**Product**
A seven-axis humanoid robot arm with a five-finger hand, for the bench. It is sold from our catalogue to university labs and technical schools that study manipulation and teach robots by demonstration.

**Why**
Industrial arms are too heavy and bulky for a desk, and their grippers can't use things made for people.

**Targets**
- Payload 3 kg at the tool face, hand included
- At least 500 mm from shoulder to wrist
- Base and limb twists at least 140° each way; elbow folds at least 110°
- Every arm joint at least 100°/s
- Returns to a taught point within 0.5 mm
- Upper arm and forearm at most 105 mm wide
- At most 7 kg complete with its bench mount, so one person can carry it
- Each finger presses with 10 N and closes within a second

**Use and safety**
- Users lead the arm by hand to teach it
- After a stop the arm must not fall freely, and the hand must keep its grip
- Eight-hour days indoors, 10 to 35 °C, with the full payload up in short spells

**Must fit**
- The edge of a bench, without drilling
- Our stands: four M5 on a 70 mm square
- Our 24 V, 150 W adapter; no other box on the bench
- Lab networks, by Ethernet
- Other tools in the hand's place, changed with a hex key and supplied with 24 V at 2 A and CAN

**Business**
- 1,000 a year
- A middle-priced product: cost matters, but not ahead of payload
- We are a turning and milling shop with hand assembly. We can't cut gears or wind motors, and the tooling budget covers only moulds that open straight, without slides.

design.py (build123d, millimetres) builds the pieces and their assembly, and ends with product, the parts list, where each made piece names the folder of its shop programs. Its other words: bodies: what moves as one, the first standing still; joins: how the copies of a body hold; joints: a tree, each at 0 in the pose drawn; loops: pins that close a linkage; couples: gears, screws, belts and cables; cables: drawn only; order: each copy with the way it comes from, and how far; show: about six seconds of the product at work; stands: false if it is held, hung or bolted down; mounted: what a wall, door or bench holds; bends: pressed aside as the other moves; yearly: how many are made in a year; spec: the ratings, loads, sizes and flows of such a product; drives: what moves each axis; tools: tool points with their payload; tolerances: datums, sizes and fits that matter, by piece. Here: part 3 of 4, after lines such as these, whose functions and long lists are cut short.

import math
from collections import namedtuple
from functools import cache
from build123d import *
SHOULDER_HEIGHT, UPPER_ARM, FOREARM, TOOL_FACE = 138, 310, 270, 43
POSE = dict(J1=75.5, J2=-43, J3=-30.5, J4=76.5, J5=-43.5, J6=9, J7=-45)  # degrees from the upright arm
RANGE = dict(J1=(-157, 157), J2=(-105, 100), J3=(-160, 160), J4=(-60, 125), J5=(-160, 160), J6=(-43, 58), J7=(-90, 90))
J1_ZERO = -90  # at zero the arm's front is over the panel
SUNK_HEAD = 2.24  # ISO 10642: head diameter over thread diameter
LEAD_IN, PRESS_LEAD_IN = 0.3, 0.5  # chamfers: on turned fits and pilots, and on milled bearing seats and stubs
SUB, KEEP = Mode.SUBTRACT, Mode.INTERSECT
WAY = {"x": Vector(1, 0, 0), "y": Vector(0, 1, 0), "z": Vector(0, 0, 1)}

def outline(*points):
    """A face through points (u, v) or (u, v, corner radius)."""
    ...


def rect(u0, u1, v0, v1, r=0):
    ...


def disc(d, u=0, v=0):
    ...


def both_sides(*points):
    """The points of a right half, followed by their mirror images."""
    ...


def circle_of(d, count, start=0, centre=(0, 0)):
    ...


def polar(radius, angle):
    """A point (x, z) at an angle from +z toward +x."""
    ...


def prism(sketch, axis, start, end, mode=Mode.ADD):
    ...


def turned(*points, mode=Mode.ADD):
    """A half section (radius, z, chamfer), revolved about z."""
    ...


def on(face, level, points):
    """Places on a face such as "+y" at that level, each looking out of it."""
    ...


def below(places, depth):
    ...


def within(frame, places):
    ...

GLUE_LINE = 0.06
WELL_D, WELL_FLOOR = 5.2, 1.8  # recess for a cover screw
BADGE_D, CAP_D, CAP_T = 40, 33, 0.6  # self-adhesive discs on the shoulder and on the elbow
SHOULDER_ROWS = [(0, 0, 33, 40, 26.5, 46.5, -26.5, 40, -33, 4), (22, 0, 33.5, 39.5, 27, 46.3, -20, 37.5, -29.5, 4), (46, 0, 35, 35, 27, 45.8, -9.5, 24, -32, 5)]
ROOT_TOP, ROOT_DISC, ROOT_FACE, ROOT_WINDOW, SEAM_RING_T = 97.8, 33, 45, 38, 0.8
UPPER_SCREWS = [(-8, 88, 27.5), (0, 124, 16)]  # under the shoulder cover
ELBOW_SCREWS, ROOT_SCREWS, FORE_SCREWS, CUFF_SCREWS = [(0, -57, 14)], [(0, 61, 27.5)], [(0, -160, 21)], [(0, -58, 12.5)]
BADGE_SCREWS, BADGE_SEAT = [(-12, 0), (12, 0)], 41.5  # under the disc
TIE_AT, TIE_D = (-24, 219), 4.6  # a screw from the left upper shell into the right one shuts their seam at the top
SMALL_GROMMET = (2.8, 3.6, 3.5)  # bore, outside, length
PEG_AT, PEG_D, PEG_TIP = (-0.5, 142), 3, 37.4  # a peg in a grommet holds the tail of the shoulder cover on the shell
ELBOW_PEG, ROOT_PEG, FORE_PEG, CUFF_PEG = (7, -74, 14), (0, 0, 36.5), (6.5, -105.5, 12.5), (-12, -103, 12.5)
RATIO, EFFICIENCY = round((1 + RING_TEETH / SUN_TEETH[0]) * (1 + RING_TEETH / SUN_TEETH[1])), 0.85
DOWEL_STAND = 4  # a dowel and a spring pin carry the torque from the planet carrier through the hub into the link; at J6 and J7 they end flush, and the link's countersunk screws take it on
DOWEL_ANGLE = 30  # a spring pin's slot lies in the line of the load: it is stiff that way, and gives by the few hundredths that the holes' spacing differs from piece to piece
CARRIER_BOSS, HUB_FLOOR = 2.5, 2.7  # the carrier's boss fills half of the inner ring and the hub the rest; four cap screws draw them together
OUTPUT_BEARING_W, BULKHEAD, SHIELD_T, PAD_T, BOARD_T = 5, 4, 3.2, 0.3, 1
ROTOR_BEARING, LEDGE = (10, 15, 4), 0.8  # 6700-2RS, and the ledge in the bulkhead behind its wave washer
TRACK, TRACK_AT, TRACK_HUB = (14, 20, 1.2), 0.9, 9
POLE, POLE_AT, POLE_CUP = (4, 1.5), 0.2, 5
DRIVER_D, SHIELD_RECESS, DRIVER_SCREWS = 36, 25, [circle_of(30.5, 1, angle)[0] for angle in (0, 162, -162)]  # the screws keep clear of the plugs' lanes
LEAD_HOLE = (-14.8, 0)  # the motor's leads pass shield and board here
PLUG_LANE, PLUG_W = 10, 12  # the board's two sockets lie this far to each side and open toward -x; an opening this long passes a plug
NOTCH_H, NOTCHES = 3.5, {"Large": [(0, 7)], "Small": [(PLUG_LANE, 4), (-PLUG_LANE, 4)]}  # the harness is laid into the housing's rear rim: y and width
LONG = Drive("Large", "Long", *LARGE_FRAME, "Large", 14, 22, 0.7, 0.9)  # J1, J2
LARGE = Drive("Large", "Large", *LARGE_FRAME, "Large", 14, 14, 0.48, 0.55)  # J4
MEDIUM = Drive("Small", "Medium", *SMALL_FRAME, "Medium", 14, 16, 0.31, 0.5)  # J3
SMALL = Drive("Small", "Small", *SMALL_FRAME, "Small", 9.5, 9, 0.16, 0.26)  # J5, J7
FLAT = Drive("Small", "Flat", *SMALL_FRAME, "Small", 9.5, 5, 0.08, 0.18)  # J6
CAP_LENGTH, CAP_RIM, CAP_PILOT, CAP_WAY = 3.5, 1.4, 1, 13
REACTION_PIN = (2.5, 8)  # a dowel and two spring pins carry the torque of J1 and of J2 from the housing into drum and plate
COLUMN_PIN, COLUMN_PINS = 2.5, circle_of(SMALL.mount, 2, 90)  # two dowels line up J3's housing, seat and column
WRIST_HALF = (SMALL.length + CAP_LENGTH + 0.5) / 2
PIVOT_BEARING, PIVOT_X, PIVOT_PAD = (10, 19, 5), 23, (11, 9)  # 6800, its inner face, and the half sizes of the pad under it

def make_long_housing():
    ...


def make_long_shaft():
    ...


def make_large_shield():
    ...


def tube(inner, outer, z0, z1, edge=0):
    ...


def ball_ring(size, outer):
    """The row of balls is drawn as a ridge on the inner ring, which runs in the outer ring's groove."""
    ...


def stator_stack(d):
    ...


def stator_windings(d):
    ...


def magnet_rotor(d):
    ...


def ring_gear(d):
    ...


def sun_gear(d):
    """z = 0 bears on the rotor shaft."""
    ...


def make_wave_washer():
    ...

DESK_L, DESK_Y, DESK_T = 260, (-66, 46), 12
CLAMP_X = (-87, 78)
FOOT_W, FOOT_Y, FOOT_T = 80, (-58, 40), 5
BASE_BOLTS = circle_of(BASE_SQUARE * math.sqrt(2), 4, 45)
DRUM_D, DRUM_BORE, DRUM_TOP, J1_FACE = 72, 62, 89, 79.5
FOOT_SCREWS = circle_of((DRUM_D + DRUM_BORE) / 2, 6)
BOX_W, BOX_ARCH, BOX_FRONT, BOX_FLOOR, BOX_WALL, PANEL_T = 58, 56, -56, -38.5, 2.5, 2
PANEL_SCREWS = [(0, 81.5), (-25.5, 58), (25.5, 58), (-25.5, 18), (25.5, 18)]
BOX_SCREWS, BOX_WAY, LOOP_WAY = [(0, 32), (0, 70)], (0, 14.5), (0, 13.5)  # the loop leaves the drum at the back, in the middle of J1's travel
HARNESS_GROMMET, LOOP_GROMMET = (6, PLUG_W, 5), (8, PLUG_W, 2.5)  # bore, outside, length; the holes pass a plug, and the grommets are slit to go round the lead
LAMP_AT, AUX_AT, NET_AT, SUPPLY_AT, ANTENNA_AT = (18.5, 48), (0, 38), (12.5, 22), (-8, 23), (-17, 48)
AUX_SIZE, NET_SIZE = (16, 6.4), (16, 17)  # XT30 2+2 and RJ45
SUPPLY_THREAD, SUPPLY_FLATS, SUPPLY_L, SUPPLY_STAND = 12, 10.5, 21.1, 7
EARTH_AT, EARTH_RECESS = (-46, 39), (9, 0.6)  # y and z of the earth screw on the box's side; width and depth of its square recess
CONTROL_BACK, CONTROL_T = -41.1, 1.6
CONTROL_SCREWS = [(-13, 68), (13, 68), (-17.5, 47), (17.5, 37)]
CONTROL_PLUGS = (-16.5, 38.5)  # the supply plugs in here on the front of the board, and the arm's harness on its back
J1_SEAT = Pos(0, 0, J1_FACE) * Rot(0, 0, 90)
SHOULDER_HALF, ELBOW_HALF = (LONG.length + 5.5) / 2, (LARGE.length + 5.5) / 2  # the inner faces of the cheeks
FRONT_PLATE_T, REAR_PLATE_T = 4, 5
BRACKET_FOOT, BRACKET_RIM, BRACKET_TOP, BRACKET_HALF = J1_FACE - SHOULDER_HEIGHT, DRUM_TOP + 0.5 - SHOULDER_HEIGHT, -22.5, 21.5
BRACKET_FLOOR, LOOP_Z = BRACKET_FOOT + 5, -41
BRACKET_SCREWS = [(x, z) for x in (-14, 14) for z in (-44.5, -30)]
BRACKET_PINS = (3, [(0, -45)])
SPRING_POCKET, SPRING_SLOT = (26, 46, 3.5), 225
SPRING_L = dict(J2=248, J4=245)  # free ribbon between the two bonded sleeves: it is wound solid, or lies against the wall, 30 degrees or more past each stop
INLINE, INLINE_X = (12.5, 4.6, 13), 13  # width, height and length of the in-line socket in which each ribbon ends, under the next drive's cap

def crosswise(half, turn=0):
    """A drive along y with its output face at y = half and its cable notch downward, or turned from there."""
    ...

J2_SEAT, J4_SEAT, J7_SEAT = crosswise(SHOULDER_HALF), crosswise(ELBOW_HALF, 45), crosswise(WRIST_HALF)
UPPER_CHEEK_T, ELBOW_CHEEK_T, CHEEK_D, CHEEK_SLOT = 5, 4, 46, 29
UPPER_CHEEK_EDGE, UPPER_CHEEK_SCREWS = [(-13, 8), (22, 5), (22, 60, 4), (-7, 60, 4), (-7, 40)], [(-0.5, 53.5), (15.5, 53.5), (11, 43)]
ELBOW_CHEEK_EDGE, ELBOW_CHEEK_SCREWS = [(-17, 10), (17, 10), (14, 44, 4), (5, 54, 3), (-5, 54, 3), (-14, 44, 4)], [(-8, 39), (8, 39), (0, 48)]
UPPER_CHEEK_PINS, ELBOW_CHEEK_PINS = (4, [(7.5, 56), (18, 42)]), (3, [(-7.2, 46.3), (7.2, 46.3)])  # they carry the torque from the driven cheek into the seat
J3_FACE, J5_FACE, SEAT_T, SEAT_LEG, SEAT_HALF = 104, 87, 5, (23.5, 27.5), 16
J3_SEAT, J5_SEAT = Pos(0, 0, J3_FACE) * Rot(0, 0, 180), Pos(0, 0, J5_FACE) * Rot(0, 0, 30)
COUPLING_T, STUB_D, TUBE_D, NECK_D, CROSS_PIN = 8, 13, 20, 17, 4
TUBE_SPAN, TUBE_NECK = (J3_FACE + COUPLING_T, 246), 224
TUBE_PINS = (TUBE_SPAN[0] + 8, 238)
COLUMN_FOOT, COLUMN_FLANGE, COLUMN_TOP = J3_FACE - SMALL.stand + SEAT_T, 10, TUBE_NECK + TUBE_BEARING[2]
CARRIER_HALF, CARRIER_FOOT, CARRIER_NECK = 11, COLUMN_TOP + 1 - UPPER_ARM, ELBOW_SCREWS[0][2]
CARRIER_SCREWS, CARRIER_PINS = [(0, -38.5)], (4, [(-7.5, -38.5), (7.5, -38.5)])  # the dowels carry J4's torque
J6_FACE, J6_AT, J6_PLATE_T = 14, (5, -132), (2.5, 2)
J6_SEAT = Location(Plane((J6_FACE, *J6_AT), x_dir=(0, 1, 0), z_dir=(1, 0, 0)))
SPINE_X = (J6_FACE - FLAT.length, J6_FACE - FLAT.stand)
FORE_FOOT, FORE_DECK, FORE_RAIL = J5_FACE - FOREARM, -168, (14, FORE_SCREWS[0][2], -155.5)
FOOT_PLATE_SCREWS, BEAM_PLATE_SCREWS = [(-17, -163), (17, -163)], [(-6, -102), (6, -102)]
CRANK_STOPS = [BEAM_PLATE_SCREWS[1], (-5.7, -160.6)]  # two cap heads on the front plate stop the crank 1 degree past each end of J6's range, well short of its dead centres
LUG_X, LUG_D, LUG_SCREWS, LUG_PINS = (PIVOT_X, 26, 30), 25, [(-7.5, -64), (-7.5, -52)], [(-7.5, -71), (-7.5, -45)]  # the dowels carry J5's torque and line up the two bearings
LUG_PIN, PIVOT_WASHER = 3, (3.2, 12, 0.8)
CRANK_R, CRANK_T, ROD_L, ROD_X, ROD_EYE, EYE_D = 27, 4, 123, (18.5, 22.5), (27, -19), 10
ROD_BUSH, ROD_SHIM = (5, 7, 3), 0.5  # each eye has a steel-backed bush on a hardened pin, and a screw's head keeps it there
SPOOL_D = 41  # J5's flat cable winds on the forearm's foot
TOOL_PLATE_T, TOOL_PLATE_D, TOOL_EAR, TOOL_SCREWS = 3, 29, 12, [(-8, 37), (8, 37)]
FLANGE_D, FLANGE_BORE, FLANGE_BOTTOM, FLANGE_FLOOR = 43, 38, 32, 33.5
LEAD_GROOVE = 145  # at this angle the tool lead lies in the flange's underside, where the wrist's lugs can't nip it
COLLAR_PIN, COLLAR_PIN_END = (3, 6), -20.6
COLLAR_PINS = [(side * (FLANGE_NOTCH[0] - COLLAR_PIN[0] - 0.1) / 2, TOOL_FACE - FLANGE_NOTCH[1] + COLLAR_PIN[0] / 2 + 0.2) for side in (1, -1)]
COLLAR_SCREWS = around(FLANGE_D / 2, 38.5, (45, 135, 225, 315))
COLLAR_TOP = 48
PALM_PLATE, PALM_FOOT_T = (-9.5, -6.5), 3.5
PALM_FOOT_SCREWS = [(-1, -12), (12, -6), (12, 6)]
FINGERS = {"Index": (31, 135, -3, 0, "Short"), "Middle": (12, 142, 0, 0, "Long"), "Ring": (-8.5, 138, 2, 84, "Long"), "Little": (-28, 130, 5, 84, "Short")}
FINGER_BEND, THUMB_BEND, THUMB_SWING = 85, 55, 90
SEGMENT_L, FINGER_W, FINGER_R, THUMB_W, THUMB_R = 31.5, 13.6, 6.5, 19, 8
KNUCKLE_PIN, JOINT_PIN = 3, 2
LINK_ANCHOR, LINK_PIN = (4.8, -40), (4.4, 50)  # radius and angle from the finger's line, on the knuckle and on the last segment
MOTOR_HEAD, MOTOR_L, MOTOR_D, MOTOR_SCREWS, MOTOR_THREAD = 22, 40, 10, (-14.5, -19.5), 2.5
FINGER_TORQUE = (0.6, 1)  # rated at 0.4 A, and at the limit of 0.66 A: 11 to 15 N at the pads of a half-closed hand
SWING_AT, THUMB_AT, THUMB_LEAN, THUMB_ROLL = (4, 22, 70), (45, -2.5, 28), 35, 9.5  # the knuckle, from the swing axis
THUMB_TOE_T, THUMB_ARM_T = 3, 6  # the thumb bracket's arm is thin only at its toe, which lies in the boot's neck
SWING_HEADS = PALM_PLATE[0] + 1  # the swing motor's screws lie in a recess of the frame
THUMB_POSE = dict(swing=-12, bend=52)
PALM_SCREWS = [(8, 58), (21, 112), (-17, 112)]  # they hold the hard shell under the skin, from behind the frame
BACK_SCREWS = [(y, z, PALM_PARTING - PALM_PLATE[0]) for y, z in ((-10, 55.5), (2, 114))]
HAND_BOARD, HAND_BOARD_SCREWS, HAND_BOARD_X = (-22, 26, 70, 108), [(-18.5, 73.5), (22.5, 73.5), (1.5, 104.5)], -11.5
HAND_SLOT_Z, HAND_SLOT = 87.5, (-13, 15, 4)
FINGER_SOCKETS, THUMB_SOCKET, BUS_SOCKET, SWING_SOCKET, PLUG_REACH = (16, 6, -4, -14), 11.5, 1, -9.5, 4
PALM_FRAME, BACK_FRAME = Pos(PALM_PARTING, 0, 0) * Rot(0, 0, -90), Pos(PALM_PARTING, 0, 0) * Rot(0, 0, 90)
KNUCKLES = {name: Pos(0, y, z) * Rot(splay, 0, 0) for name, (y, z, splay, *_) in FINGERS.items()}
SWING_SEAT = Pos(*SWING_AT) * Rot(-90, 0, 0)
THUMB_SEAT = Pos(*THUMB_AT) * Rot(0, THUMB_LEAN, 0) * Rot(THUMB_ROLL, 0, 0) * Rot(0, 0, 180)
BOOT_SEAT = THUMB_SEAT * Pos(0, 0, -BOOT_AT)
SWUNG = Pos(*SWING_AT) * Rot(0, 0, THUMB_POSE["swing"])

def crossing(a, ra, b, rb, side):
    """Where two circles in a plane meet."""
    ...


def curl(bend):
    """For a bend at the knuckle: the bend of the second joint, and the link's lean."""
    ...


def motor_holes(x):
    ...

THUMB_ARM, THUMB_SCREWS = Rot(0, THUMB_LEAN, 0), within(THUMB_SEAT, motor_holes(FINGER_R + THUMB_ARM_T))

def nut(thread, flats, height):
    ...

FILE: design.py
def make_antenna_elbow():
    with BuildPart() as part:
        add(nut(6.35, 8, 6))
        turned((0, 6), (3.6, 6), (3.6, 18, 0.8), (0, 18))
        prism(disc(6, 0, 14), "y", 0, 6)
    return part.part


def make_antenna_whip():
    with BuildPart() as part:
        revolve(Plane.XZ * outline((0, 0), (3.7, 0), (3.7, 17), (3.3, 17.5), (3.6, 18), (3.6, 23, 3), (0, 23)), Axis.Z)
    return part.part


def socket_body(size, height, r, mouth, depth):
    with BuildPart() as part:
        prism(rect(-size[0] / 2, size[0] / 2, -size[1] / 2, size[1] / 2, r), "z", 0, height)
        prism(mouth, "z", height - depth, height, SUB)
    return part.part


def make_network_socket():
    return socket_body(NET_SIZE, 15.8, 0.4, outline(*both_sides((2, -7.5), (2, -6), (3.2, -6), (3.2, -4.5), (5.9, -4.5), (5.9, 2.5))), 12)


def make_auxiliary_socket():
    with BuildPart() as part:
        add(socket_body(AUX_SIZE, 14.5, 1.8, rect(-7, 7, -2.3, 2.3, 1.5), 6))
        for x, d in ((-0.5, 2), (4.5, 2)):
            prism(disc(d, x, 0), "z", 8, 13.5)
        for y in (-1, 1):
            prism(disc(0.7, -5, y), "z", 8, 13)
    return part.part


def make_grommet(bore, outside, length):
    return tube(bore, outside + 0.08, 0, length, LEAD_IN)


def make_light_pipe():
    with BuildPart() as part:
        revolve(Plane.XZ * outline((0, -13.5), (2, -13.5), (2, -2.5), (2.04, -2), (2.04, 0), (2.8, 0), (2.8, 1.5, 1.4), (0, 1.5)), Axis.Z)
    return part.part


# Head diameter, head height and key size.
HEADS = {"ISO4762": {2: (3.8, 2, 1.5), 2.5: (4.5, 2.5, 2), 3: (5.5, 3, 2.5), 4: (7, 4, 3), 5: (8.5, 5, 4)}, "ISO7380": {2.5: (4.7, 1.4, 1.5), 3: (5.7, 1.65, 2)},
         "ISO7045": {2: (4, 1.6, 1.4)}, "TAPPING": {2.2: (4.2, 1.8, 1.5), 2.9: (5.5, 2.4, 2)}, "ISO10642": {m: (SUNK_HEAD * m, 0, key) for m, key in ((2, 1.3), (2.5, 1.5), (3, 2), (4, 2.5))}}


def make_screw(standard, d, length):
    head, height, key = HEADS[standard][d]
    top = [(head / 2, 0), (head / 2, height, height * (0.1 if standard == "ISO4762" else 0.6))] if height else [(head / 2, 0)]
    with BuildPart() as part:
        turned((0, -length), (d / 2, -length, d / 10), (d / 2, 0 if height else (d - head) / 2), *top, (0, height))
        prism(outline(*circle_of(key / math.cos(math.pi / 6), 6)), "z", height - d * 0.44, height, SUB)
    return part.part


def make_pin(d, length):
    with BuildPart() as part:
        turned((0, 0), (d / 2, 0, d / 10), (d / 2, length, d / 10), (0, length))
    return part.part


def make_spring_pin(d, length):
    """ISO 8752, as it sits in its hole; the slot is toward +y."""
    r, wall = d / 2, d / 5
    with BuildPart() as part:
        turned((r - wall, 0), (r - wall / 2, 0), (r, wall), (r, length - wall), (r - wall / 2, length), (r - wall, length))
        prism(rect(-0.06 * d, 0.06 * d, 0, d), "z", 0, length, SUB)
    return part.part


def make_knurled_pin(length):
    """A short plain pilot leads; its raised straight knurl bites into both hubs of the worm wheel and both cheeks of the fork."""
    r, start = KNUCKLE_PIN / 2, 1
    with BuildPart() as part:
        turned((0, 0), (r, 0, LEAD_IN), (r, start - 0.2), (r + 0.04, start), (r + 0.04, length, LEAD_IN), (0, length))
    return part.part


# ================================================================ where everything goes, and in which order
BASE = Pos(0, 0, DESK_T)
TURRET = BASE * Pos(0, 0, SHOULDER_HEIGHT) * Rot(0, 0, J1_ZERO + POSE["J1"])
UPPER = TURRET * Rot(0, POSE["J2"], 0)
ELBOW = UPPER * Pos(0, 0, UPPER_ARM) * Rot(0, 0, POSE["J3"])
ROOT = ELBOW * Rot(0, POSE["J4"], 0)
FORE = ROOT * Pos(0, 0, FOREARM) * Rot(0, 0, POSE["J5"])
WRIST = FORE * Rot(POSE["J6"], 0, 0)
TOOL = WRIST * Rot(0, POSE["J7"], 0)
EYE = Vector(0, *ROD_EYE).rotate(Axis.X, POSE["J6"])
CRANK_PIN = crossing(J6_AT, CRANK_R, (EYE.Y, EYE.Z), ROD_L, 1)
CRANK = FORE * Location(Plane((J6_FACE, *J6_AT), x_dir=(0, CRANK_PIN[0] - J6_AT[0], CRANK_PIN[1] - J6_AT[1]), z_dir=(1, 0, 0)))
ROD = FORE * Location(Plane((ROD_X[0], *CRANK_PIN), x_dir=(0, EYE.Y - CRANK_PIN[0], EYE.Z - CRANK_PIN[1]), z_dir=(1, 0, 0)))
FRAME = {"base": BASE, "shoulder": TURRET, "upper arm": UPPER, "elbow": ELBOW, "forearm root": ROOT, "forearm": FORE, "wrist": WRIST, "hand": TOOL, "crank": CRANK, "rod": ROD, "thumb root": TOOL * SWUNG}
THUMB_AWAY = {"thumb": -50, "thumb swing": 70}  # out of the fingers' way
X, Y, Z = WAY.values()
HERE = Location()
PLACES, BODIES, JOINS, JOINTS, COUPLES, LOOPS, DRIVES, CABLES = {}, {"base": []}, [], [], [], [], [], []


def spot(frame, *point):
    return [round(v, 4) for v in (frame * Pos(*point)).position]


def heading(frame, way):
    return [round(v, 6) for v in ((frame * Pos(way)).position - frame.position).normalized()]


def put(piece, body, place=HERE):
    """A copy of the piece on that body, placed in the body's frame; gives the copy's name."""
    PLACES.setdefault(piece, []).append(FRAME[body] * place)
    name = f"{piece}-{len(PLACES[piece])}"
    BODIES.setdefault(body, []).append(name)
    return name


def join(how, first, *others):
    JOINS.extend([first, other, how] for other in others)


def step(copies, frame=None, way=None, travel=60):
    copies = [copies] if isinstance(copies, str) else list(copies)
    return {"put": copies, "from": heading(frame, way), "travel": travel} if frame else {"put": copies}


def lowered(name, frame, face):
    """A group is lowered 2 clear of the face that it is screwed to, and then drawn against it."""
    return {"put": [name], "path": [[round(v * far, 4) for v in heading(frame, way)] for way, far in ((face, 2), (Z, 60))]}


def fit(piece, body, way, travel=60, place=HERE):
    return step(put(piece, body, place), FRAME[body], way, travel)


def group(name, *steps):
    return {"group": name, "steps": list(steps)}


def screws(piece, body, places, travel=30):
    """Steps for the screws at these places: one step for each direction."""
    ways = {}
    for place in places:
        ways.setdefault(tuple(round(v, 4) for v in heading(FRAME[body] * place, Z)), []).append(put(piece, body, place))
    return [{"put": copies, "from": list(way), "travel": travel} for way, copies in ways.items()]


def pin(piece, body, place, *held, travel=30):
    """A pin pressed home along -z of its place."""
    copy = put(piece, body, place)
    join("press", copy, *held)
    return step(copy, FRAME[body] * place, Z, travel)


def grommet(piece, body, places, wall):
    return pin(piece, body, places[0], wall, travel=20)


def bearing(piece, outer_body, inner_body, place):
    """Both rings of a bearing; the place is in the frame of the outer ring's body."""
    return put(f"{piece} outer ring", outer_body, place), put(f"{piece} inner ring", inner_body, FRAME[inner_body].inverse() * FRAME[outer_body] * place)

def hinge(name, parent, child, frame, axis, span=None, **more):
    JOINTS.append({"name": name, "type": "hinge", "on": parent, "moves": child, "at": spot(frame, 0, 0, 0), "axis": heading(frame, axis), **({"range": list(span)} if span else {}), **more})


def cable(d, *stretches, finish="black rubber"):
    """A cable through stretches (body, points in that body's frame)."""
    points = [(body, Vector(spot(FRAME[body], *p))) for body, run in stretches for p in run]
    ways = [((points[min(k + 1, len(points) - 1)][1] - p).normalized() if k + 1 < len(points) else Vector()) + ((p - points[k - 1][1]).normalized() if k else Vector()) for k, (_, p) in enumerate(points)]
    CABLES.append({"d": d, "finish": finish, "through": [[body, list(p), [round(v, 4) for v in way.normalized()]] for (body, p), way in zip(points, ways)]})


def drive(joint, d, fixed, seat, moving, hub_seat, speed, output=None):
    """Builds one drive on the bench. Gives its steps and its housing."""
    dowel, (solid, sprung) = d.dowel - DOWEL_STAND * (joint in ("J6", "J7")), within(hub_seat, d.dowel_holes(DOWEL_STAND - d.dowel))
    rotor, frame, size = f"{joint} rotor", FRAME[fixed] * seat, d.name
    FRAME[rotor] = FRAME[fixed]
    at, turning = lambda depth: seat * Pos(0, 0, -depth), lambda depth: hub_seat * Pos(0, 0, -depth)
    case = put("Wrist housing" if joint == "J7" else f"{size} housing", fixed, seat)
    stack, coils = put(f"{size} stator", fixed, at(d.stack_end)), put(f"{size} windings", fixed, at(d.stack_end))
    shaft, sun = (put(name, rotor, at(d.nose)) for name in (f"{size} shaft", f"{d.gearing} sun gear"))
    magnets, track = put(f"{size} magnet rotor", rotor, at(d.stack_end)), put("Rotor encoder ring", rotor, at(d.shield + TRACK_AT + TRACK[2]))
    front, rear = bearing("Bearing 6700", fixed, rotor, at(d.nose + ROTOR_BEARING[2])), bearing("Bearing 6700", fixed, rotor, at(d.tail))
    washer, plate, ring = put("Wave washer", fixed, at(d.nose)), put(f"{d.frame} shield", fixed, at(d.shield)), put(f"{d.gearing} ring gear", fixed, at(d.gear_start))
    flange, carrier = put(f"{d.frame} hub", moving, hub_seat), put(f"{d.gearing} planet carrier", moving, turning(d.gear_start))
    rollers = bearing(f"{d.frame} output bearing", fixed, moving, at(d.gear_start))
    rod, pole = (put(name, moving, turning(d.shield + POLE_AT)) for name in (f"{size} encoder rod", "Output encoder magnet"))
    sheet, board = put("Thermal pad", fixed, at(d.board)), put("Driver board", fixed, at(d.board) * Rot(180, 0, 0))
    join("glue", stack, case)
    join("glue", shaft, magnets, track)
    join("glue", rod, pole)
    join("press", shaft, sun, front[1], rear[1])
    join("press", case, ring, *[plate] * (d.frame == "Small"))
    join("press", carrier, rod)
    hinge(rotor, fixed, rotor, frame, Z)
    COUPLES.append({"follows": rotor, "drive": output or joint, "ratio": RATIO, "between": [sun, carrier], "unit": True})
    DRIVES.append({"joint": joint, "by": [stack, magnets], "rated": round(d.torque * RATIO * EFFICIENCY - 0.05, 1), "peak": int(d.peak * RATIO * EFFICIENCY), "speed": speed, "brake": False})
    way = ((*LEAD_HOLE, d.shield - 0.6) if d.frame == "Small" else (-18, 0, d.shield - 1.2), (*LEAD_HOLE, d.shield + 1), (*LEAD_HOLE, d.board + BOARD_T + 0.8))
    phases = [(1.2, p, colour) for p, colour in zip(circle_of(1.5, 3, 0), ("red", "yellow", "blue"))]
    for wire, (u, v), colour in phases + [(0.5, p, "white") for p in circle_of(2.2, 3, 60)[::2]]:  # the three phases, and the two leads of the winding's thermistor
        cable(wire, (fixed, [spot(at(z), x + u, y + v, 0) for x, y, z in way]), finish=f"{colour} plastic")
    return [group(f"{joint} rotor set", step(shaft), step(magnets, frame, -Z, 40), step(sun, frame, Z, 20), step(front, frame, Z, 15), step(rear, frame, -Z, 15)),
            group(f"{joint} output set", step(flange), step(rollers, frame, -Z, 15), step(carrier, frame, -Z, 20),
                  pin(f"Pin {d.out_screw}x{dowel}", moving, solid, flange, carrier), pin(f"Spring pin {d.out_screw}x{dowel}", moving, sprung * Rot(0, 0, DOWEL_ANGLE), flange, carrier),
                  *screws(f"Cap screw M{d.hub_screw}x6", moving, within(hub_seat, on("+z", HUB_FLOOR - d.hub_end, d.hub_screws))), step(rod, frame, -Z)),
            group(f"{joint} drive", step(case), step(ring, frame, Z, 30), step([stack, coils], frame, -Z), step(washer, frame, -Z), step(f"@{joint} rotor set", frame, -Z), step(plate, frame, -Z, 25),
                  grommet("Small grommet", fixed, within(seat, on("-z", -d.shield, [LEAD_HOLE])), plate),
                  *(screws("Sunk screw M2.5x8", fixed, within(seat, d.shield_holes())) if d.frame == "Large" else []), step(track, frame, -Z, 20),
                  step(f"@{joint} output set", frame, Z, 70), step(pole, frame, -Z, 20), step(sheet, frame, -Z, 20), step(board, frame, -Z, 20),
                  *screws("Pan screw M2x4", fixed, within(seat, on("-z", -d.board - BOARD_T, DRIVER_SCREWS))))], case


def capped(d, body, seat, piece="Drive cap"):
    """The rear cap of a small drive, with its screws."""
    return [step(put(piece, body, seat * Pos(0, 0, -d.length)), FRAME[body] * seat, -Z, 20), *screws("Pan screw M2x5", body, within(seat, d.rear_holes(CAP_RIM)))]


def reaction_pins(joint, body, seat, holder):
    places = within(seat, LONG.reaction_holes(-0.6 - REACTION_PIN[1]))
    return [pin("{} {}x{}".format("Spring pin" if k else "Pin", *REACTION_PIN), body, place * Rot(0, 0, DOWEL_ANGLE + 120 * k), HOUSING[joint], holder) for k, place in enumerate(places)]


def plated(joint, d, name, body, arm, seat, saddle, tongue_screw, tongue_holes, pins):
    """A large drive goes onto its saddle with its front plate only. Its two leads are plugged into the open driver, and the rear plate then closes it from the side."""
    half, front, rear = seat.position.Y, put(f"{name} front plate", body), put(f"{name} rear plate", body)
    idler = bearing("Bearing 6703", body, arm, on("+y", 0.5 - half, [(0, 0)])[0])
    tongue = lambda face, sign, plate: [*(pin(f"Pin {pins[0]}x10", body, place, plate, saddle) for place in on(face, sign * (half - 10.5), pins[1])), *screws(tongue_screw, body, on(face, sign * (half - 0.5), tongue_holes))]
    return [group(f"{joint} drum", step(f"@{joint} drive"), step(front, FRAME[body], Y, 20), *(reaction_pins(joint, body, seat, front) if d is LONG else []),
                  *screws("Sunk screw M2.5x10", body, within(seat, d.mount_holes(-0.5)))),
            lowered(f"@{joint} drum", FRAME[body], Y), *tongue("+y", 1, front),
            step(rear, FRAME[body], -Y, 20), *screws("Sunk screw M2.5x10", body, within(seat, d.rear_holes(REAR_PLATE_T))), *tongue("-y", -1, rear)], idler


def inline_at(d, seat, side):
    """Under a roll drive's cap, at its front (1) or back (-1)."""
    return Pos(side * INLINE_X, 0, seat.position.Z - d.length - CAP_LENGTH)


def coupled(body, d, seat, side, cap_copy):
    """The ribbon is plugged to the roll drive's pigtail in the open fork, and the pair is stuck under the cap."""
    pair = [put(piece, body, inline_at(d, seat, side)) for piece in ("In-line socket", "In-line plug")]
    join("glue", pair[0], cap_copy)
    return step(pair, FRAME[body], X * side, 30)


def forked(name, body, half, thickness, holes_at, pins, roll, idler):
    """Two cheeks on a crosswise drive, with the next drive's seat between them. The idler cheek takes its bearing on the bench, lying on its flat back."""
    driven, loose = put(f"{name} drive cheek", body), put(f"{name} idler cheek", body)
    join("press", loose, idler[1])
    return [step(driven, FRAME[body], Y, 20), *screws("Sunk screw M4x12", body, within(crosswise(half), LARGE.output_holes(thickness))), step(f"@{roll} unit", FRAME[body], Z),
            *(pin(f"Pin {pins[0]}x{2 * thickness}", body, place, driven, f"{roll} seat-1") for place in on("+y", half - thickness, pins[1])),
            *screws("Sunk screw M4x12", body, on("+y", half + thickness, holes_at)), group(f"{name} idler", step(loose), step(idler, FRAME[body], Y, 15)),
            step(f"@{name} idler", FRAME[body], -Y, 20), *screws("Sunk screw M4x12", body, on("-y", -half - thickness, holes_at))]


def covered(name, body, wells, pegged=None, frames=()):
    """Both halves of a cover, each with its screws; pegged: the place of its peg, which goes into a grommet in each side's frame piece."""
    steps = []
    for k, (side, face, sign) in enumerate((("left", "+y", 1), ("right", "-y", -1))):
        half = fit(f"{name} {side}", body, Y * sign)
        if pegged:
            steps.append(grommet("Small grommet", body, on(face, sign * (pegged[2] - SMALL_GROMMET[2]), [pegged[:2]]), frames[k]))
            join("press", *half["put"], *steps[-1]["put"])
        steps += [half, *screws("Cap screw M2.5x6", body, [on(face, sign * (y + WELL_FLOOR), [(x, z)])[0] for x, z, y in wells], 45)]
    return steps


def badged(piece, body, face_y, cover):
    steps = []
    for side, face, sign in (("left", "+y", 1), ("right", "-y", -1)):
        steps.append(fit(piece, body, Y * sign, 10, on(face, sign * (face_y - CAP_T), [(0, 0)])[0]))
        join("glue", steps[-1]["put"][0], f"{cover} {side}-1")
    return steps


def finger_drive(joint, parent, child, seat, turn):
    """A gear motor on the parent, with its worm wheel on the child, turned from the end of its travel. It needs no brake, as the worm holds."""
    case, wheel = put("Finger motor", parent, seat), put("Worm wheel", child, FRAME[child].inverse() * FRAME[parent] * seat * Rot(0, turn, 0))
    DRIVES.append({"joint": joint, "by": [case, wheel], "rated": FINGER_TORQUE[0], "peak": FINGER_TORQUE[1], "speed": 130, "brake": False})
    return case, wheel


def digit(name, parent, seat, bend, span, kind, segment_piece, pin_length):
    """A finger or the thumb, built on its motor: two segments and the crossed link that curls the second."""
    knuckle, (second, lean), tip_body, link_body = FRAME[parent] * seat, curl(bend), f"{name} tip", f"{name} link"
    anchor, eye = polar(*LINK_ANCHOR), polar(*LINK_PIN)
    FRAME[name] = knuckle * Rot(0, bend, 0)
    FRAME[tip_body] = FRAME[name] * Pos(0, 0, SEGMENT_L) * Rot(0, second, 0)
    FRAME[link_body] = knuckle * Pos(anchor[0], 0, anchor[1]) * Rot(0, lean - 90, 0) * Rot(-90, 0, 0)
    case, wheel = finger_drive(name, parent, name, seat, bend)
    segment, tip, soft, link = put(segment_piece, name), put(f"{kind} tip", tip_body), put(f"{kind} pad", tip_body), put("Finger link", link_body)
    join("glue", tip, soft)
    hinge(name, parent, name, knuckle, Y, (-bend, span - bend), holds_by=[case, wheel], **({"after": THUMB_AWAY} if parent == "hand" else {}))
    hinge(tip_body, name, tip_body, FRAME[tip_body], Y)
    hinge(link_body, parent, link_body, FRAME[link_body], Z)
    LOOPS.append({"between": [link_body, tip_body], "at": spot(FRAME[tip_body], eye[0], 0, eye[1]), "axis": heading(knuckle, Y)})
    across = lambda length, at: on("+y", -length / 2, [at])[0]
    return group(name, step(tip), step(soft, FRAME[tip_body], X, 15), step(link, FRAME[link_body], -X, 15), pin("Pin 2x8", tip_body, across(8, eye), tip), step(segment, FRAME[link_body], -X, 45),
                 pin(f"Pin 2x{pin_length}", name, across(pin_length, (0, SEGMENT_L)), segment), step([case, wheel], knuckle, -Z, 25),
                 pin("Pin 2x8", parent, seat * across(8, anchor), case), pin(f"Knurled pin 3x{pin_length}", name, across(pin_length, (0, 0)), segment, wheel))


for name, (parent, child, frame, axis) in dict(J1=("base", "shoulder", TURRET, Z), J2=("shoulder", "upper arm", UPPER, Y), J3=("upper arm", "elbow", ELBOW, Z), J4=("elbow", "forearm root", ROOT, Y),
                                               J5=("forearm root", "forearm", FORE, Z), J6=("forearm", "wrist", WRIST, X), J7=("wrist", "hand", TOOL, Y)).items():
    hinge(name, parent, child, frame, axis, [end - POSE[name] for end in RANGE[name]])
hinge("J6 crank", "forearm", "crank", CRANK, Z)
hinge("J6 rod", "crank", "rod", ROD, Z)
LOOPS.append({"between": ["rod", "wrist"], "at": spot(WRIST, sum(ROD_X) / 2, *ROD_EYE), "axis": heading(WRIST, X)})

# ---------------------------------------------------------------- the seven drives
# J6 is rated at its crank; the rod gives the wrist 1.25 times that in mid range, and 0.9 times at -43 degrees
BENCH, HOUSING = [], {}
for name, *layout in (("J1", LONG, "base", J1_SEAT, "shoulder", Pos(0, 0, BRACKET_FOOT), 180), ("J2", LONG, "shoulder", J2_SEAT, "upper arm", J2_SEAT, 180),
                      ("J3", MEDIUM, "upper arm", J3_SEAT, "elbow", Pos(0, 0, J3_FACE - UPPER_ARM), 180), ("J4", LARGE, "elbow", J4_SEAT, "forearm root", crosswise(ELBOW_HALF), 225),
                      ("J5", SMALL, "forearm root", J5_SEAT, "forearm", Pos(0, 0, FORE_FOOT), 225), ("J6", FLAT, "forearm", J6_SEAT, "crank", HERE, 225, "J6 crank"), ("J7", SMALL, "wrist", J7_SEAT, "hand", J7_SEAT, 225)):
    steps, HOUSING[name] = drive(name, *layout)
    BENCH += steps

# ---------------------------------------------------------------- base
PANEL_FACE, CONTROL_FACE = BOX_FRONT - PANEL_T, CONTROL_BACK - CONTROL_T
SUPPLY_MOUTH = PANEL_FACE - SUPPLY_STAND
upright = lambda y, at: Location(Plane((at[0], y, at[1]), x_dir=(1, 0, 0), z_dir=(0, -1, 0)))
ELBOW_AT = upright(PANEL_FACE - 3, ANTENNA_AT)
BASE_STEPS = [
    group("controller", step(put("Control board", "base", upright(CONTROL_BACK, (0, 0)))), fit("Network socket", "base", -Y, 20, upright(CONTROL_FACE, NET_AT)), fit("Auxiliary socket", "base", -Y, 20, upright(CONTROL_FACE, AUX_AT))),
    group("panel", step(put("Panel", "base")), fit("Supply socket", "base", -Y, 20, upright(SUPPLY_MOUTH, SUPPLY_AT)), fit("Socket ring", "base", -Y, 20, upright(PANEL_FACE, SUPPLY_AT)),
          fit("Socket nut", "base", Y, 20, upright(BOX_FRONT + 2.5, SUPPLY_AT)),
          fit("Antenna jack", "base", Y, 20, upright(BOX_FRONT, ANTENNA_AT)), fit("Antenna nut", "base", -Y, 20, upright(PANEL_FACE, ANTENNA_AT)), fit("Light pipe", "base", -Y, 20, upright(PANEL_FACE, LAMP_AT))),
    group("base", step(put("Base drum", "base")), step("@J1 drive", BASE, -Z, 90), *reaction_pins("J1", "base", J1_SEAT, "Base drum-1"),
          *screws("Sunk screw M2.5x10", "base", within(J1_SEAT, LONG.mount_holes(-0.5))), fit("Control box", "base", -Y),
          *screws("Sunk screw M3x8", "base", on("-y", BOX_FLOOR, BOX_SCREWS)), grommet("Harness grommet", "base", on("-y", BOX_FLOOR + HARNESS_GROMMET[2], [BOX_WAY]), "Control box-1"),
          grommet("Loop grommet", "base", on("+y", DRUM_D / 2 - 0.5 - LOOP_GROMMET[2], [LOOP_WAY]), "Base drum-1"), step("@controller", BASE, -Y), *screws("Pan screw M2x5", "base", on("-y", CONTROL_FACE, CONTROL_SCREWS)),
          *screws("Pan screw M2x4", "base", on("+x", BOX_W / 2 - EARTH_RECESS[1], [EARTH_AT])), step("@panel", BASE, -Y), *screws("Button screw M2.5x6", "base", on("-y", PANEL_FACE, PANEL_SCREWS)), fit("Foot", "base", -Z), *screws("Sunk screw M3x12", "base", on("-z", 0, FOOT_SCREWS))),
    step(put("Desk plate", "base")), step("@base", BASE, Z), *screws("Cap screw M5x16", "base", on("+z", FOOT_T, BASE_BOLTS)),
    step([put("Clamp jaw", "base", Pos(x, DESK_Y[1], 0)) for x in CLAMP_X], BASE, Z),
    step([put("Antenna elbow", "base", ELBOW_AT), put("Antenna whip", "base", ELBOW_AT * Pos(0, 6, 14) * Rot(-90, 0, 0))], BASE, -Y, 20), fit("Supply plug", "base", -Y, 20, upright(SUPPLY_MOUTH + 1.5, SUPPLY_AT))]
join("solder", "Control board-1", "Network socket-1", "Auxiliary socket-1")
join("press", "Panel-1", "Light pipe-1")  # by its crush ribs, drawn as a plain band
join("snap", "Supply plug-1", "Supply socket-1")

# ---------------------------------------------------------------- shoulder and upper arm
J2_STEPS, J2_IDLER = plated("J2", LONG, "Shoulder", "shoulder", "upper arm", J2_SEAT, "Shoulder bracket-1", "Sunk screw M3x10", BRACKET_SCREWS, BRACKET_PINS)
TUBE_RINGS = bearing("Bearing 6803", "upper arm", "elbow", Pos(0, 0, TUBE_NECK))
DOWN_THE_TUBE = Pos(0, 0, -UPPER_ARM)
ARM_STEPS = [
    fit("Shoulder bracket", "shoulder", Z), *screws("Cap screw M4x12", "shoulder", LONG.output_holes(BRACKET_FLOOR), 45),
    grommet("Loop grommet", "shoulder", on("-x", LOOP_GROMMET[2] - 22, [(0, LOOP_Z)]), "Shoulder bracket-1"), *J2_STEPS,
    group("J3 unit", step("@J3 drive"), *capped(MEDIUM, "upper arm", J3_SEAT), fit("J3 seat", "upper arm", Z, 80),
          *(pin(f"Pin {COLUMN_PIN}x16", "upper arm", place, HOUSING["J3"], "J3 seat-1") for place in on("+z", COLUMN_FOOT - 10, COLUMN_PINS)), fit("Coupling", "elbow", Z, 30, DOWN_THE_TUBE * Pos(0, 0, J3_FACE)),
          *screws("Cap screw M3x10", "elbow", within(DOWN_THE_TUBE, SMALL.output_holes(J3_FACE + COUPLING_T - 3.2))), fit("Roll tube", "elbow", Z, 30, DOWN_THE_TUBE),
          pin("Pin 4x20", "elbow", DOWN_THE_TUBE * on("+y", -10, [(0, TUBE_PINS[0])])[0], "Roll tube-1", "Coupling-1"), fit("Column", "upper arm", Z, 150),
          *screws("Cap screw M2.5x20", "upper arm", SMALL.mount_holes(COLUMN_FOOT + COLUMN_FLANGE), 150), step(TUBE_RINGS, UPPER, Z, 30)),
    *forked("Upper", "upper arm", SHOULDER_HALF, UPPER_CHEEK_T, UPPER_CHEEK_SCREWS, UPPER_CHEEK_PINS, "J3", J2_IDLER), coupled("upper arm", MEDIUM, J3_SEAT, 1, "Drive cap-1"),
    fit("Elbow carrier", "elbow", Z, 30), pin("Pin 4x28", "elbow", on("+y", -CARRIER_NECK, [(0, TUBE_PINS[1] - UPPER_ARM)])[0], "Elbow carrier-1", "Roll tube-1", travel=40)]
join("press", "Column-1", TUBE_RINGS[0])
join("glue", "Elbow carrier-1", "Roll tube-1")  # medium retaining compound takes up the play, and lets go under a puller

# ---------------------------------------------------------------- elbow, forearm and wrist
J4_STEPS, J4_IDLER = plated("J4", LARGE, "Elbow", "elbow", "forearm root", J4_SEAT, "Elbow carrier-1", "Sunk screw M4x10", CARRIER_SCREWS, CARRIER_PINS)
J7_IDLER = bearing("Bearing 6700", "wrist", "hand", on("+y", 0.5 - WRIST_HALF, [(0, 0)])[0])
SIDES = (HERE, Rot(0, 0, 180))
along_x = lambda x, at=(0, 0): on("+x", x, [at])[0]
PIVOTS = [bearing("Bearing 6800", "forearm", "wrist", side * along_x(LUG_X[0])) for side in SIDES]
LUGS = [put("Wrist lug", "forearm", side) for side in SIDES]
BUSHES = [put("Rod bush", "rod", Pos(x, 0, 0)) for x in (0, ROD_L)]
# The pins' outer ends: the rod has 0.1 of end play at the wrist, and floats at the crank.
CRANK_END, EAR_END, PIVOT_SEAT = Pos(CRANK_R, 0, 8), along_x(ROD_X[0] + ROD_BUSH[2] + 0.1, ROD_EYE), LUG_X[0] + PIVOT_BEARING[2]


def lug_steps(k):
    """One of the wrist's lugs goes onto the beam, and is dowelled and screwed to it."""
    return [step(f"@lug {k + 1}", FORE * SIDES[k], X, 20), *(pin("Pin 3x8", "forearm", place, LUGS[k], "Forearm beam-1") for place in within(SIDES[k], on("+x", LUG_X[1] - 8, LUG_PINS))),
            *screws("Sunk screw M3x8", "forearm", within(SIDES[k], on("+x", LUG_X[1], LUG_SCREWS)))]


FOREARM_STEPS = [
    *J4_STEPS,
    group("J5 unit", step("@J5 drive"), *capped(SMALL, "forearm root", J5_SEAT), fit("J5 seat", "forearm root", Z, 80), *screws("Sunk screw M2.5x12", "forearm root", within(J5_SEAT, SMALL.mount_holes(SEAT_T - SMALL.stand)))),
    *forked("Elbow", "forearm root", ELBOW_HALF, ELBOW_CHEEK_T, ELBOW_CHEEK_SCREWS, ELBOW_CHEEK_PINS, "J5", J4_IDLER), coupled("forearm root", SMALL, J5_SEAT, -1, "Drive cap-2"),
    *covered("Root shell", "forearm root", ROOT_SCREWS, ROOT_PEG, ("Elbow drive cheek-1", "Elbow idler cheek-1")),
    *(fit("Seam ring", "forearm root", Z, 20, Pos(0, 0, ROOT_TOP + GLUE_LINE + SEAM_RING_T / 2) * Rot(turn, 0, 0)) for turn in (0, 180)),
    fit("Forearm foot", "forearm", Z), *screws("Cap screw M3x10", "forearm", SMALL.output_holes(FORE_FOOT + 4.8), 45),
    group("J6 unit", step("@J6 drive"), fit("Spine front plate", "forearm", X, 20), *screws("Sunk screw M2.5x8", "forearm", within(J6_SEAT, FLAT.mount_holes(-0.5))),
          *screws("Cap screw M3x6", "forearm", on("+x", SPINE_X[1] + J6_PLATE_T[0], CRANK_STOPS[1:])), fit("Nut M3", "forearm", -X, 10, along_x(SPINE_X[1] - 2.4, CRANK_STOPS[1])),
          fit("Forearm beam", "forearm", -X, 30), *screws("Sunk screw M3x8", "forearm", on("+x", SPINE_X[1] + J6_PLATE_T[0], BEAM_PLATE_SCREWS[:1])),
          *screws("Cap screw M3x8", "forearm", on("+x", SPINE_X[1] + J6_PLATE_T[0], CRANK_STOPS[:1]))),
    lowered("@J6 unit", FORE, X), *screws("Sunk screw M3x8", "forearm", on("+x", SPINE_X[1] + J6_PLATE_T[0], FOOT_PLATE_SCREWS)),
    group("crank", step(put("Crank", "crank")), pin("Rod pin 5x8", "crank", CRANK_END, "Crank-1"), fit("Rod shim", "crank", Z, 10, Pos(CRANK_R, 0, CRANK_T))),
    step("@crank", CRANK, Z, 20), *screws("Sunk screw M3x8", "crank", SMALL.output_holes(CRANK_T)),
    group("wrist", step("@J7 drive"), *capped(SMALL, "wrist", J7_SEAT, "Idler cap"), fit("Wrist ring", "wrist", Y, 20), *screws("Sunk screw M2.5x8", "wrist", within(J7_SEAT, SMALL.mount_holes(-0.5))),
          pin("Rod pin 5x10", "wrist", EAR_END, "Wrist ring-1"), fit("Rod shim", "wrist", X, 10, along_x(ROD_X[0] - ROD_SHIM, ROD_EYE))),
    *(group(f"lug {k}", step(lug), step(put("Pivot washer", "wrist", side * along_x(PIVOT_SEAT)), FORE * side, -X, 10), step(rings, FORE * side, -X, 10)) for k, (side, lug, rings) in enumerate(zip(SIDES, LUGS, PIVOTS), 1)),
    group("rod", step(put("Push rod", "rod")), *(step(bush, ROD, -Z, 10) for bush in BUSHES)),
    *lug_steps(1), step("@wrist", FORE, X, 70), step("@rod", FORE, X, 20), *screws("Button screw M3x4", "crank", [CRANK_END]), *screws("Button screw M3x4", "wrist", [EAR_END]), *lug_steps(0),
    *screws("Button screw M3x6", "wrist", [side * along_x(PIVOT_SEAT + PIVOT_WASHER[2]) for side in SIDES]),
    fit("Spine rear plate", "forearm", -X, 20), *screws("Sunk screw M2x8", "forearm", within(J6_SEAT, FLAT.rear_holes(J6_PLATE_T[1]))),
    *screws("Sunk screw M3x8", "forearm", on("-x", SPINE_X[0] - J6_PLATE_T[1], FOOT_PLATE_SCREWS + BEAM_PLATE_SCREWS))]
join("glue", "Seam ring-1", "Root shell left-1")
join("glue", "Seam ring-2", "Root shell right-1")
join("press", "Push rod-1", *BUSHES)
join("glue", "Rod pin 5x8-1", "Crank-1")  # high-strength retaining compound, as these two pins stand out and carry the rod's load to and fro
join("glue", "Rod pin 5x10-1", "Wrist ring-1")
for lug, rings in zip(LUGS, PIVOTS):
    join("press", lug, rings[0])

# ---------------------------------------------------------------- covers
BADGE_Y = SHOULDER_ROWS[0][5]
PEG_STEPS = [grommet("Small grommet", "upper arm", on(face, sign * PEG_TIP, [PEG_AT]), f"Upper shell {side}-1") for side, face, sign in (("left", "+y", 1), ("right", "-y", -1))]
COVER_STEPS = [
    *covered("Upper shell", "upper arm", UPPER_SCREWS), *screws("Tapping screw 2.2x6.5", "upper arm", on("+y", WELL_FLOOR, [TIE_AT])), *PEG_STEPS,
    *covered("Shoulder cover", "upper arm", []), *screws("Sunk screw M2.5x8", "upper arm", on("+y", BADGE_Y - CAP_T, BADGE_SCREWS) + on("-y", CAP_T - BADGE_Y, BADGE_SCREWS)),
    *badged("Shoulder disc", "upper arm", BADGE_Y, "Shoulder cover"), *badged("Elbow cap", "forearm root", ROOT_FACE, "Root shell"),
    *covered("Forearm shell", "forearm", FORE_SCREWS, FORE_PEG, ["Forearm beam-1"] * 2), *covered("Cuff", "forearm", CUFF_SCREWS, CUFF_PEG, ["Forearm beam-1"] * 2)]
for side, seated in zip(("left", "right"), PEG_STEPS):
    join("press", f"Shoulder cover {side}-1", *seated["put"])
FOREARM_STEPS[len(J4_STEPS):len(J4_STEPS)] = covered("Elbow shell", "elbow", ELBOW_SCREWS, ELBOW_PEG, ["Elbow carrier-1"] * 2)

# ---------------------------------------------------------------- tool bracket and hand
SWING_CASE, SWING_WHEEL = finger_drive("thumb swing", "hand", "thumb root", SWING_SEAT, THUMB_SWING)
hinge("thumb swing", "hand", "thumb root", TOOL * SWUNG, Z, (0, THUMB_SWING), holds_by=[SWING_CASE, SWING_WHEEL], after={"thumb": THUMB_AWAY["thumb"]})

HAND_STEPS = [
    *(digit(name.lower(), "hand", KNUCKLES[name], bend, FINGER_BEND, kind, "Finger segment", 14) for name, (*_, bend, kind) in FINGERS.items()),
    digit("thumb", "thumb root", THUMB_SEAT, THUMB_POSE["bend"], THUMB_BEND, "Thumb", "Thumb segment", 18),
    group("thumb unit", step("@thumb"), step(put("Thumb bracket", "thumb root", THUMB_ARM), FRAME["thumb root"], -X, 20),
          *screws("Sunk screw M2x8", "thumb root", THUMB_SCREWS[1:]), *screws("Pan screw M2x5", "thumb root", below(THUMB_SCREWS[:1], THUMB_ARM_T - THUMB_TOE_T)),
          step([SWING_CASE, SWING_WHEEL], FRAME["thumb root"], -X, 20), pin("Knurled pin 3x14", "thumb root", on("-z", 7, [(0, 0)])[0], "Thumb bracket-1", SWING_WHEEL)),
    group("palm", step(put("Palm shell", "hand", PALM_FRAME)), fit("Palm skin", "hand", X, 40, PALM_FRAME)),
    group("hand", step(put("Hand collar", "hand")), *(pin("Pin {}x{}".format(*COLLAR_PIN), "hand", place, "Hand collar-1") for place in on("-x", COLLAR_PIN_END + COLLAR_PIN[1], COLLAR_PINS)),
          fit("Tool plug", "hand", -Z, 20, Pos(0, 0, TOOL_FACE)), fit("Palm frame", "hand", Z, 20), *screws("Sunk screw M3x8", "hand", on("+z", COLLAR_TOP + PALM_FOOT_T, PALM_FOOT_SCREWS)),
          step("@palm", TOOL, X, 40), *screws("Tapping screw 2.9x9.5", "hand", on("-x", PALM_PLATE[0], PALM_SCREWS)),
          *(s for name, knuckle in KNUCKLES.items() for s in (step(f"@{name.lower()}", TOOL * knuckle, Z, 50), *screws("Sunk screw M2x5", "hand", within(knuckle, motor_holes(PALM_PLATE[0]))))),
          {"put": ["@thumb unit"], "path": [[round(v * far, 4) for v in heading(TOOL, way)] for way, far in ((X, 2.5), (Y, 70))]},
          *screws("Sunk screw M2x8", "hand", within(SWING_SEAT, motor_holes(SWING_HEADS - SWING_AT[0]))),
          fit("Hand board", "hand", -X, 20, Location(Plane((HAND_BOARD_X, 0, 0), x_dir=(0, 1, 0), z_dir=(1, 0, 0)))), *screws("Pan screw M2x4", "hand", on("-x", HAND_BOARD_X, HAND_BOARD_SCREWS)),
          fit("Hand back", "hand", -X, 30, BACK_FRAME), *screws("Cap screw M2.5x5", "hand", on("-x", PALM_PLATE[0] - WELL_FLOOR, [p[:2] for p in BACK_SCREWS])),
          step(put("Thumb boot", "thumb root", BOOT_SEAT), FRAME["thumb root"] * BOOT_SEAT, Z, 70)),
    fit("Tool drive plate", "hand", Y, 20), *screws("Sunk screw M3x6", "hand", within(J7_SEAT, SMALL.output_holes(TOOL_PLATE_T))), fit("Tool flange", "hand", Z, 20),
    fit("Tool socket", "hand", Z, 20, Pos(0, 0, FLANGE_FLOOR)), group("tool idler", step(put("Tool idler plate", "hand")), step(J7_IDLER, TOOL, Y, 10)), step("@tool idler", TOOL, -Y, 20),
    *screws("Sunk screw M3x8", "hand", on("+y", WRIST_HALF + TOOL_PLATE_T, TOOL_SCREWS) + on("-y", -WRIST_HALF - TOOL_PLATE_T, TOOL_SCREWS)), step("@hand", TOOL, Z, 20), *screws("Sunk screw M2.5x6", "hand", COLLAR_SCREWS)]
join("press", "Tool idler plate-1", J7_IDLER[1])
join("overmould", "Palm skin-1", "Palm shell-1")
join("glue", "Hand collar-1", "Tool plug-1")
join("glue", "Tool flange-1", "Tool socket-1")
join("glue", "Thumb boot-1", "Finger motor-6")


# ---------------------------------------------------------------- cables, inside
def socket_way(d, seat, lane):
    """From a driver's plug along its bare lane and out through a notch in the housing."""
    run = ((-4, PLUG_LANE), (-9, PLUG_LANE), (-22, 1.5), (-d.od / 2, 0)) if d.frame == "Large" else ((-4, PLUG_LANE), (-12, PLUG_LANE), (-20, PLUG_LANE))
    return [spot(seat, x, y * lane, NOTCH_H / 2 - d.length) for x, y in run]


def clock_spring(joint, d, seat, parent, child, thickness, roll, roll_seat, side):
    """From a large drive's second plug through the floor of the pocket, outward in a spiral, through the idler cheek to the in-line connector, and from there through the cap of the roll drive."""
    half, (inner, outer, depth) = seat.position.Y, SPRING_POCKET
    start, y = SPRING_SLOT + WAY["z"].get_angle(seat.x_axis.direction) + 25, 0.5 + depth / 2 - half
    turns = 2 + (POSE[joint] - 25 - start) % 360 / 360
    mean = SPRING_L[joint] / (2 * math.pi * turns)
    spiral = [(x, y, z) for z, x, _ in coil(mean - 2.8, mean + 2.8, 0, 0, start, turns)]
    slot, rise, (x, _, z) = polar(inner / 2 + 1.8, start - 25), 1.6 - half - thickness, inline_at(roll, roll_seat, side).position - Z * INLINE[1] / 2
    turning = [spot(FRAME[child].inverse() * FRAME[parent], *p) for p in spiral[len(spiral) // 2:]]
    cable(RIBBON_T, (parent, [spot(seat, -4, -PLUG_LANE, NOTCH_H / 2 - d.length), spot(seat, -8, -PLUG_LANE - 1.5, 0.8 - d.length), (slot[0], y + 2, slot[1]), *spiral[:len(spiral) // 2]]),
          (child, [*turning, (-1.5, y - 1.5, 19), (0, rise + 0.5, 20.5), (0, rise, 24), (0, rise, 29), (0, rise + 2.2, 34), (0, 2 - half, 36), (0, -23, 36), (4 * side, -19, (36 + z) / 2), (11 * side, -15, z), (x, -INLINE[2] / 2 - 4, z)]))
    cable(HARNESS_D, (child, [(x, INLINE[2] / 2, z), (12 * side, 13, z), (5 * side, 19, z), (-3 * side, 15, z), (-5 * side, 8, z - 0.5), (-2.5 * side, 2, z + 1.5),
                              *(spot(roll_seat, u, v, w - roll.length) for u, v, w in ((-1, 1, -1), (-5.5, 3, 1.5), (-8, 7.5, 1.7), (-4, PLUG_LANE, NOTCH_H / 2)))]))


def hand_plug(y, side):
    """Through the slot of the hand board to a plug above (1) or below (-1) it."""
    lane = min(max(y, HAND_SLOT[0] + 1.5), HAND_SLOT[1] - 1.5)
    return [(-6, lane, HAND_SLOT_Z), (HAND_BOARD_X + BOARD_T, lane, HAND_SLOT_Z), (HAND_BOARD_X - 1.2, (lane + y) / 2, HAND_SLOT_Z + side), (HAND_BOARD_X - 1.6, y, HAND_SLOT_Z + side * PLUG_REACH)]


def coil(r0, r1, z0, z1, start, turns):
    count = round(abs(turns) * 8)
    return [(*circle_of(2 * (r0 + (r1 - r0) * k / count), 1, start + 360 * turns * k / count)[0], z0 + (z1 - z0) * k / count) for k in range(count + 1)]


# The harness has two power cores of 0.5 mm2 and a twisted pair, fine strands in PTFE, loose in a braid that ends short of each plug. Its ties and its plugs on the boards aren't drawn
# J3, J5 and J7 are capped on the bench with both their pigtails plugged in. J1, J2, J4 and J6 stay open until their leads are plugged in: foot and rear plates go on after that.
# So no two groups are tethered. The ribbons from J2 and J4 pass the idler cheeks as these go on and end in the in-line connectors; J7's second pigtail passes the flange's slot and plugs into the tool socket's header.
# At J2 and J4 the four cores lie side by side in a ribbon 3.4 wide, whose spiral has 265 degrees of travel, centred on the range; it is given by its thickness
# At each end of the spiral it has a heat-shrink sleeve, which is bonded into the slot, so that it neither rubs on the metal nor pulls on its plug; the sleeves aren't drawn
# At J5 it is a flat cable 8 wide, wound like a clock spring; it is given by its thickness
HARNESS_D, RIBBON_T, FLAT_T = 3, 1.2, 0.3
LOOP = (("base", [(LOOP_WAY[0], 34.5, LOOP_WAY[1]), (LOOP_WAY[0], 42, LOOP_WAY[1]), (-13, 56, 16), (-33, 59, 26), (-49, 53, 36), (-61, 45, 51), (-67, 35, 65), (-67, 25, 79)]),
        ("shoulder", [(-63, 1, -48), (-52, 0, -42.5), (-40, 0, LOOP_Z), (-21, 0, LOOP_Z)]))
J3_COIL, J5_COIL = coil(20.5, 18, 142, 210, 0, 3.4), coil(29, SPOOL_D / 2 + 1.7, 94.5, 94.5, 195, 5.1)
J5_TURNING = [spot(FORE.inverse() * ROOT, *p) for p in J5_COIL[20:]]
cable(7, ("base", [(SUPPLY_AT[0], SUPPLY_MOUTH - 50.5, SUPPLY_AT[1]), (-22, -133, 19), (-48, -118, 11), (-68, -80, 6), (-92, -48, 3.6), (-114, -6, 3.6), (-126, 36, 3.8), (-134, 58, 0), (-146, 80, -8)]), finish="black fabric")
cable(HARNESS_D, ("base", [(SUPPLY_AT[0], SUPPLY_MOUTH + SUPPLY_L, SUPPLY_AT[1]), (-10, -41.3, 21.5), (-14, -42, 19), (-18, -46, 19.5), (-18.5, -47, 26), (CONTROL_PLUGS[0], CONTROL_FACE - 1.6, 34)]))
cable(1.2, ("base", [(ANTENNA_AT[0], BOX_FRONT + 6, ANTENNA_AT[1]), (-13, -49.5, 58), (-4, -46, 71)]))
cable(HARNESS_D, ("base", [(CONTROL_PLUGS[0], BOX_FLOOR - 1.6, 32), (-19.5, -40.3, 24), (-18, -40.5, 14), (-11, -42, 10.5), (-3.5, -42.5, 12), (0, -36, BOX_WAY[1]), *socket_way(LONG, J1_SEAT, 1)[::-1]]))
cable(7.6, *LOOP, finish="black fabric")
cable(HARNESS_D, ("base", [socket_way(LONG, J1_SEAT, -1)[0], (-10, -12, 11), (-2, -15, 9), (5, -5, 9), (1, 15, 9.5), (0, 28, 9.8), (0, 31.5, 11), LOOP[0][1][0]]))
cable(HARNESS_D, ("shoulder", [LOOP[1][1][-1], (-9, -3, -41), (0, -15, -36), (0, -24, -35.5), *socket_way(LONG, J2_SEAT, 1)[::-1]]))
clock_spring("J2", LONG, J2_SEAT, "shoulder", "upper arm", UPPER_CHEEK_T, MEDIUM, J3_SEAT, 1)
cable(HARNESS_D, ("upper arm", [*socket_way(MEDIUM, J3_SEAT, -1), (27, 10, 51), (30, 9, 60), (29, 3, 82), (27, -6, 108), (21, -9, 128), *J3_COIL[:14]]),
      ("elbow", [*(spot(ELBOW.inverse() * UPPER, *p) for p in J3_COIL[14:]), (-17, 2, -86), (-18, 0, -72), (-19, -12, -52), (-22, -23, -33), *socket_way(LARGE, J4_SEAT, 1)[::-1]]))
clock_spring("J4", LARGE, J4_SEAT, "elbow", "forearm root", ELBOW_CHEEK_T, SMALL, J5_SEAT, -1)
cable(HARNESS_D, ("forearm root", [*socket_way(SMALL, J5_SEAT, -1), (-18, -22, 46), (-20, -22, 55), (-22.5, -16, 72), (-27, -8, 84), J5_COIL[0]]))
cable(FLAT_T, ("forearm root", J5_COIL[:20]), ("forearm", J5_TURNING), finish="amber plastic")
cable(HARNESS_D, ("forearm", [J5_TURNING[-1], (-3, -24, -171), (-10, -25, -162), (-14, -26, -150), (-21, -24.5, -143), *socket_way(FLAT, J6_SEAT, -1)[::-1]]))
# Between the beam and the cuff the lead to J7 lies in an S: it is 150 long from notch to notch, and J6 draws it out to 135.
cable(HARNESS_D, ("forearm", [*socket_way(FLAT, J6_SEAT, 1), (-23.5, -22.5, -119), (-21, -22.5, -108), (-20, -20.5, -97), (-10, -20, -91), (4, -20, -93), (13, -18, -84), (5, -18, -75), (-9, -17.5, -74), (-16, -16, -63),
                              (-13, -15.5, -48), (-10, -15, -36)]), ("wrist", [(-10, -18.5, -27), *socket_way(SMALL, J7_SEAT, -1)[::-1]]))
cable(HARNESS_D, ("wrist", [*socket_way(SMALL, J7_SEAT, 1), (9, -16, -26), (3, -8, -26), (-8, 3, -23.5), (-14, 15, -22), (-13, 26, -23), (-9, 32, -15)]),
      ("hand", [(-6, 34.5, 0), (-10, 33, 14), (-17, 30, 24), (-22, 23, 31),
                *((*circle_of(2 * r, 1, LEAD_GROOVE)[0], z) for r, z in ((24, 32.2), (15, 32.2), (11.5, 34), (9.5, 36.8), (7.5, 37.5)))]))
cable(HARNESS_D, ("hand", [(0, 0, COLLAR_TOP), (2, -4, 53.8), (10.5, -8, 60), (11.5, -8, 72), (7, -4, 83), *hand_plug(BUS_SOCKET, -1)]))
for knuckle, y in zip(KNUCKLES.values(), FINGER_SOCKETS):
    cable(1.2, ("hand", [spot(knuckle, 0, 0, -MOTOR_L), spot(knuckle, -0.5, 0, -MOTOR_L - 4), *hand_plug(y, 1)]))
cable(1.2, ("hand", [spot(SWING_SEAT, 0, 0, -MOTOR_L), (3, -21.5, 73), (1, -19, 80), (-2, -11, 85), *hand_plug(SWING_SOCKET, -1)]))
cable(1.2, ("thumb root", [spot(THUMB_SEAT, 0, 0, -MOTOR_L), (18.5, 5.5, -6), (14, 5.6, -3), (11, 5.6, 5), (6, 3, 9.5)]), ("hand", [(4, 20, 81), (0, 14, 84), *hand_plug(THUMB_SOCKET, -1)]))


def copies(piece, shape):
    return [place * shape for place in PLACES[piece]]


if __name__ == "__main__":
    assembly = Compound(children=[
        *copies("Long housing", make_long_housing()),  # Long housing
        *copies("Long stator", stator_stack(LONG)),  # Long stator
        *copies("Long windings", stator_windings(LONG)),  # Long windings
        *copies("Long shaft", make_long_shaft()),  # Long shaft
        *copies("Large sun gear", sun_gear(LARGE)),  # Large sun gear
        *copies("Long magnet rotor", magnet_rotor(LONG)),  # Long magnet rotor
        *copies("Rotor encoder ring", tube(TRACK_HUB, TRACK[1], 0, TRACK[2])),  # Rotor encoder ring
        *copies("Wave washer", make_wave_washer()),  # Wave washer
        *copies("Bearing 6700 outer ring", ball_ring(ROTOR_BEARING, True)),  # Bearing 6700 outer ring
        *copies("Bearing 6700 inner ring", ball_ring(ROTOR_BEARING, False)),  # Bearing 6700 inner ring
        *copies("Large shield", make_large_shield()),  # Large shield
        *copies("Large ring gear", ring_gear(LARGE)),  # Large ring gear
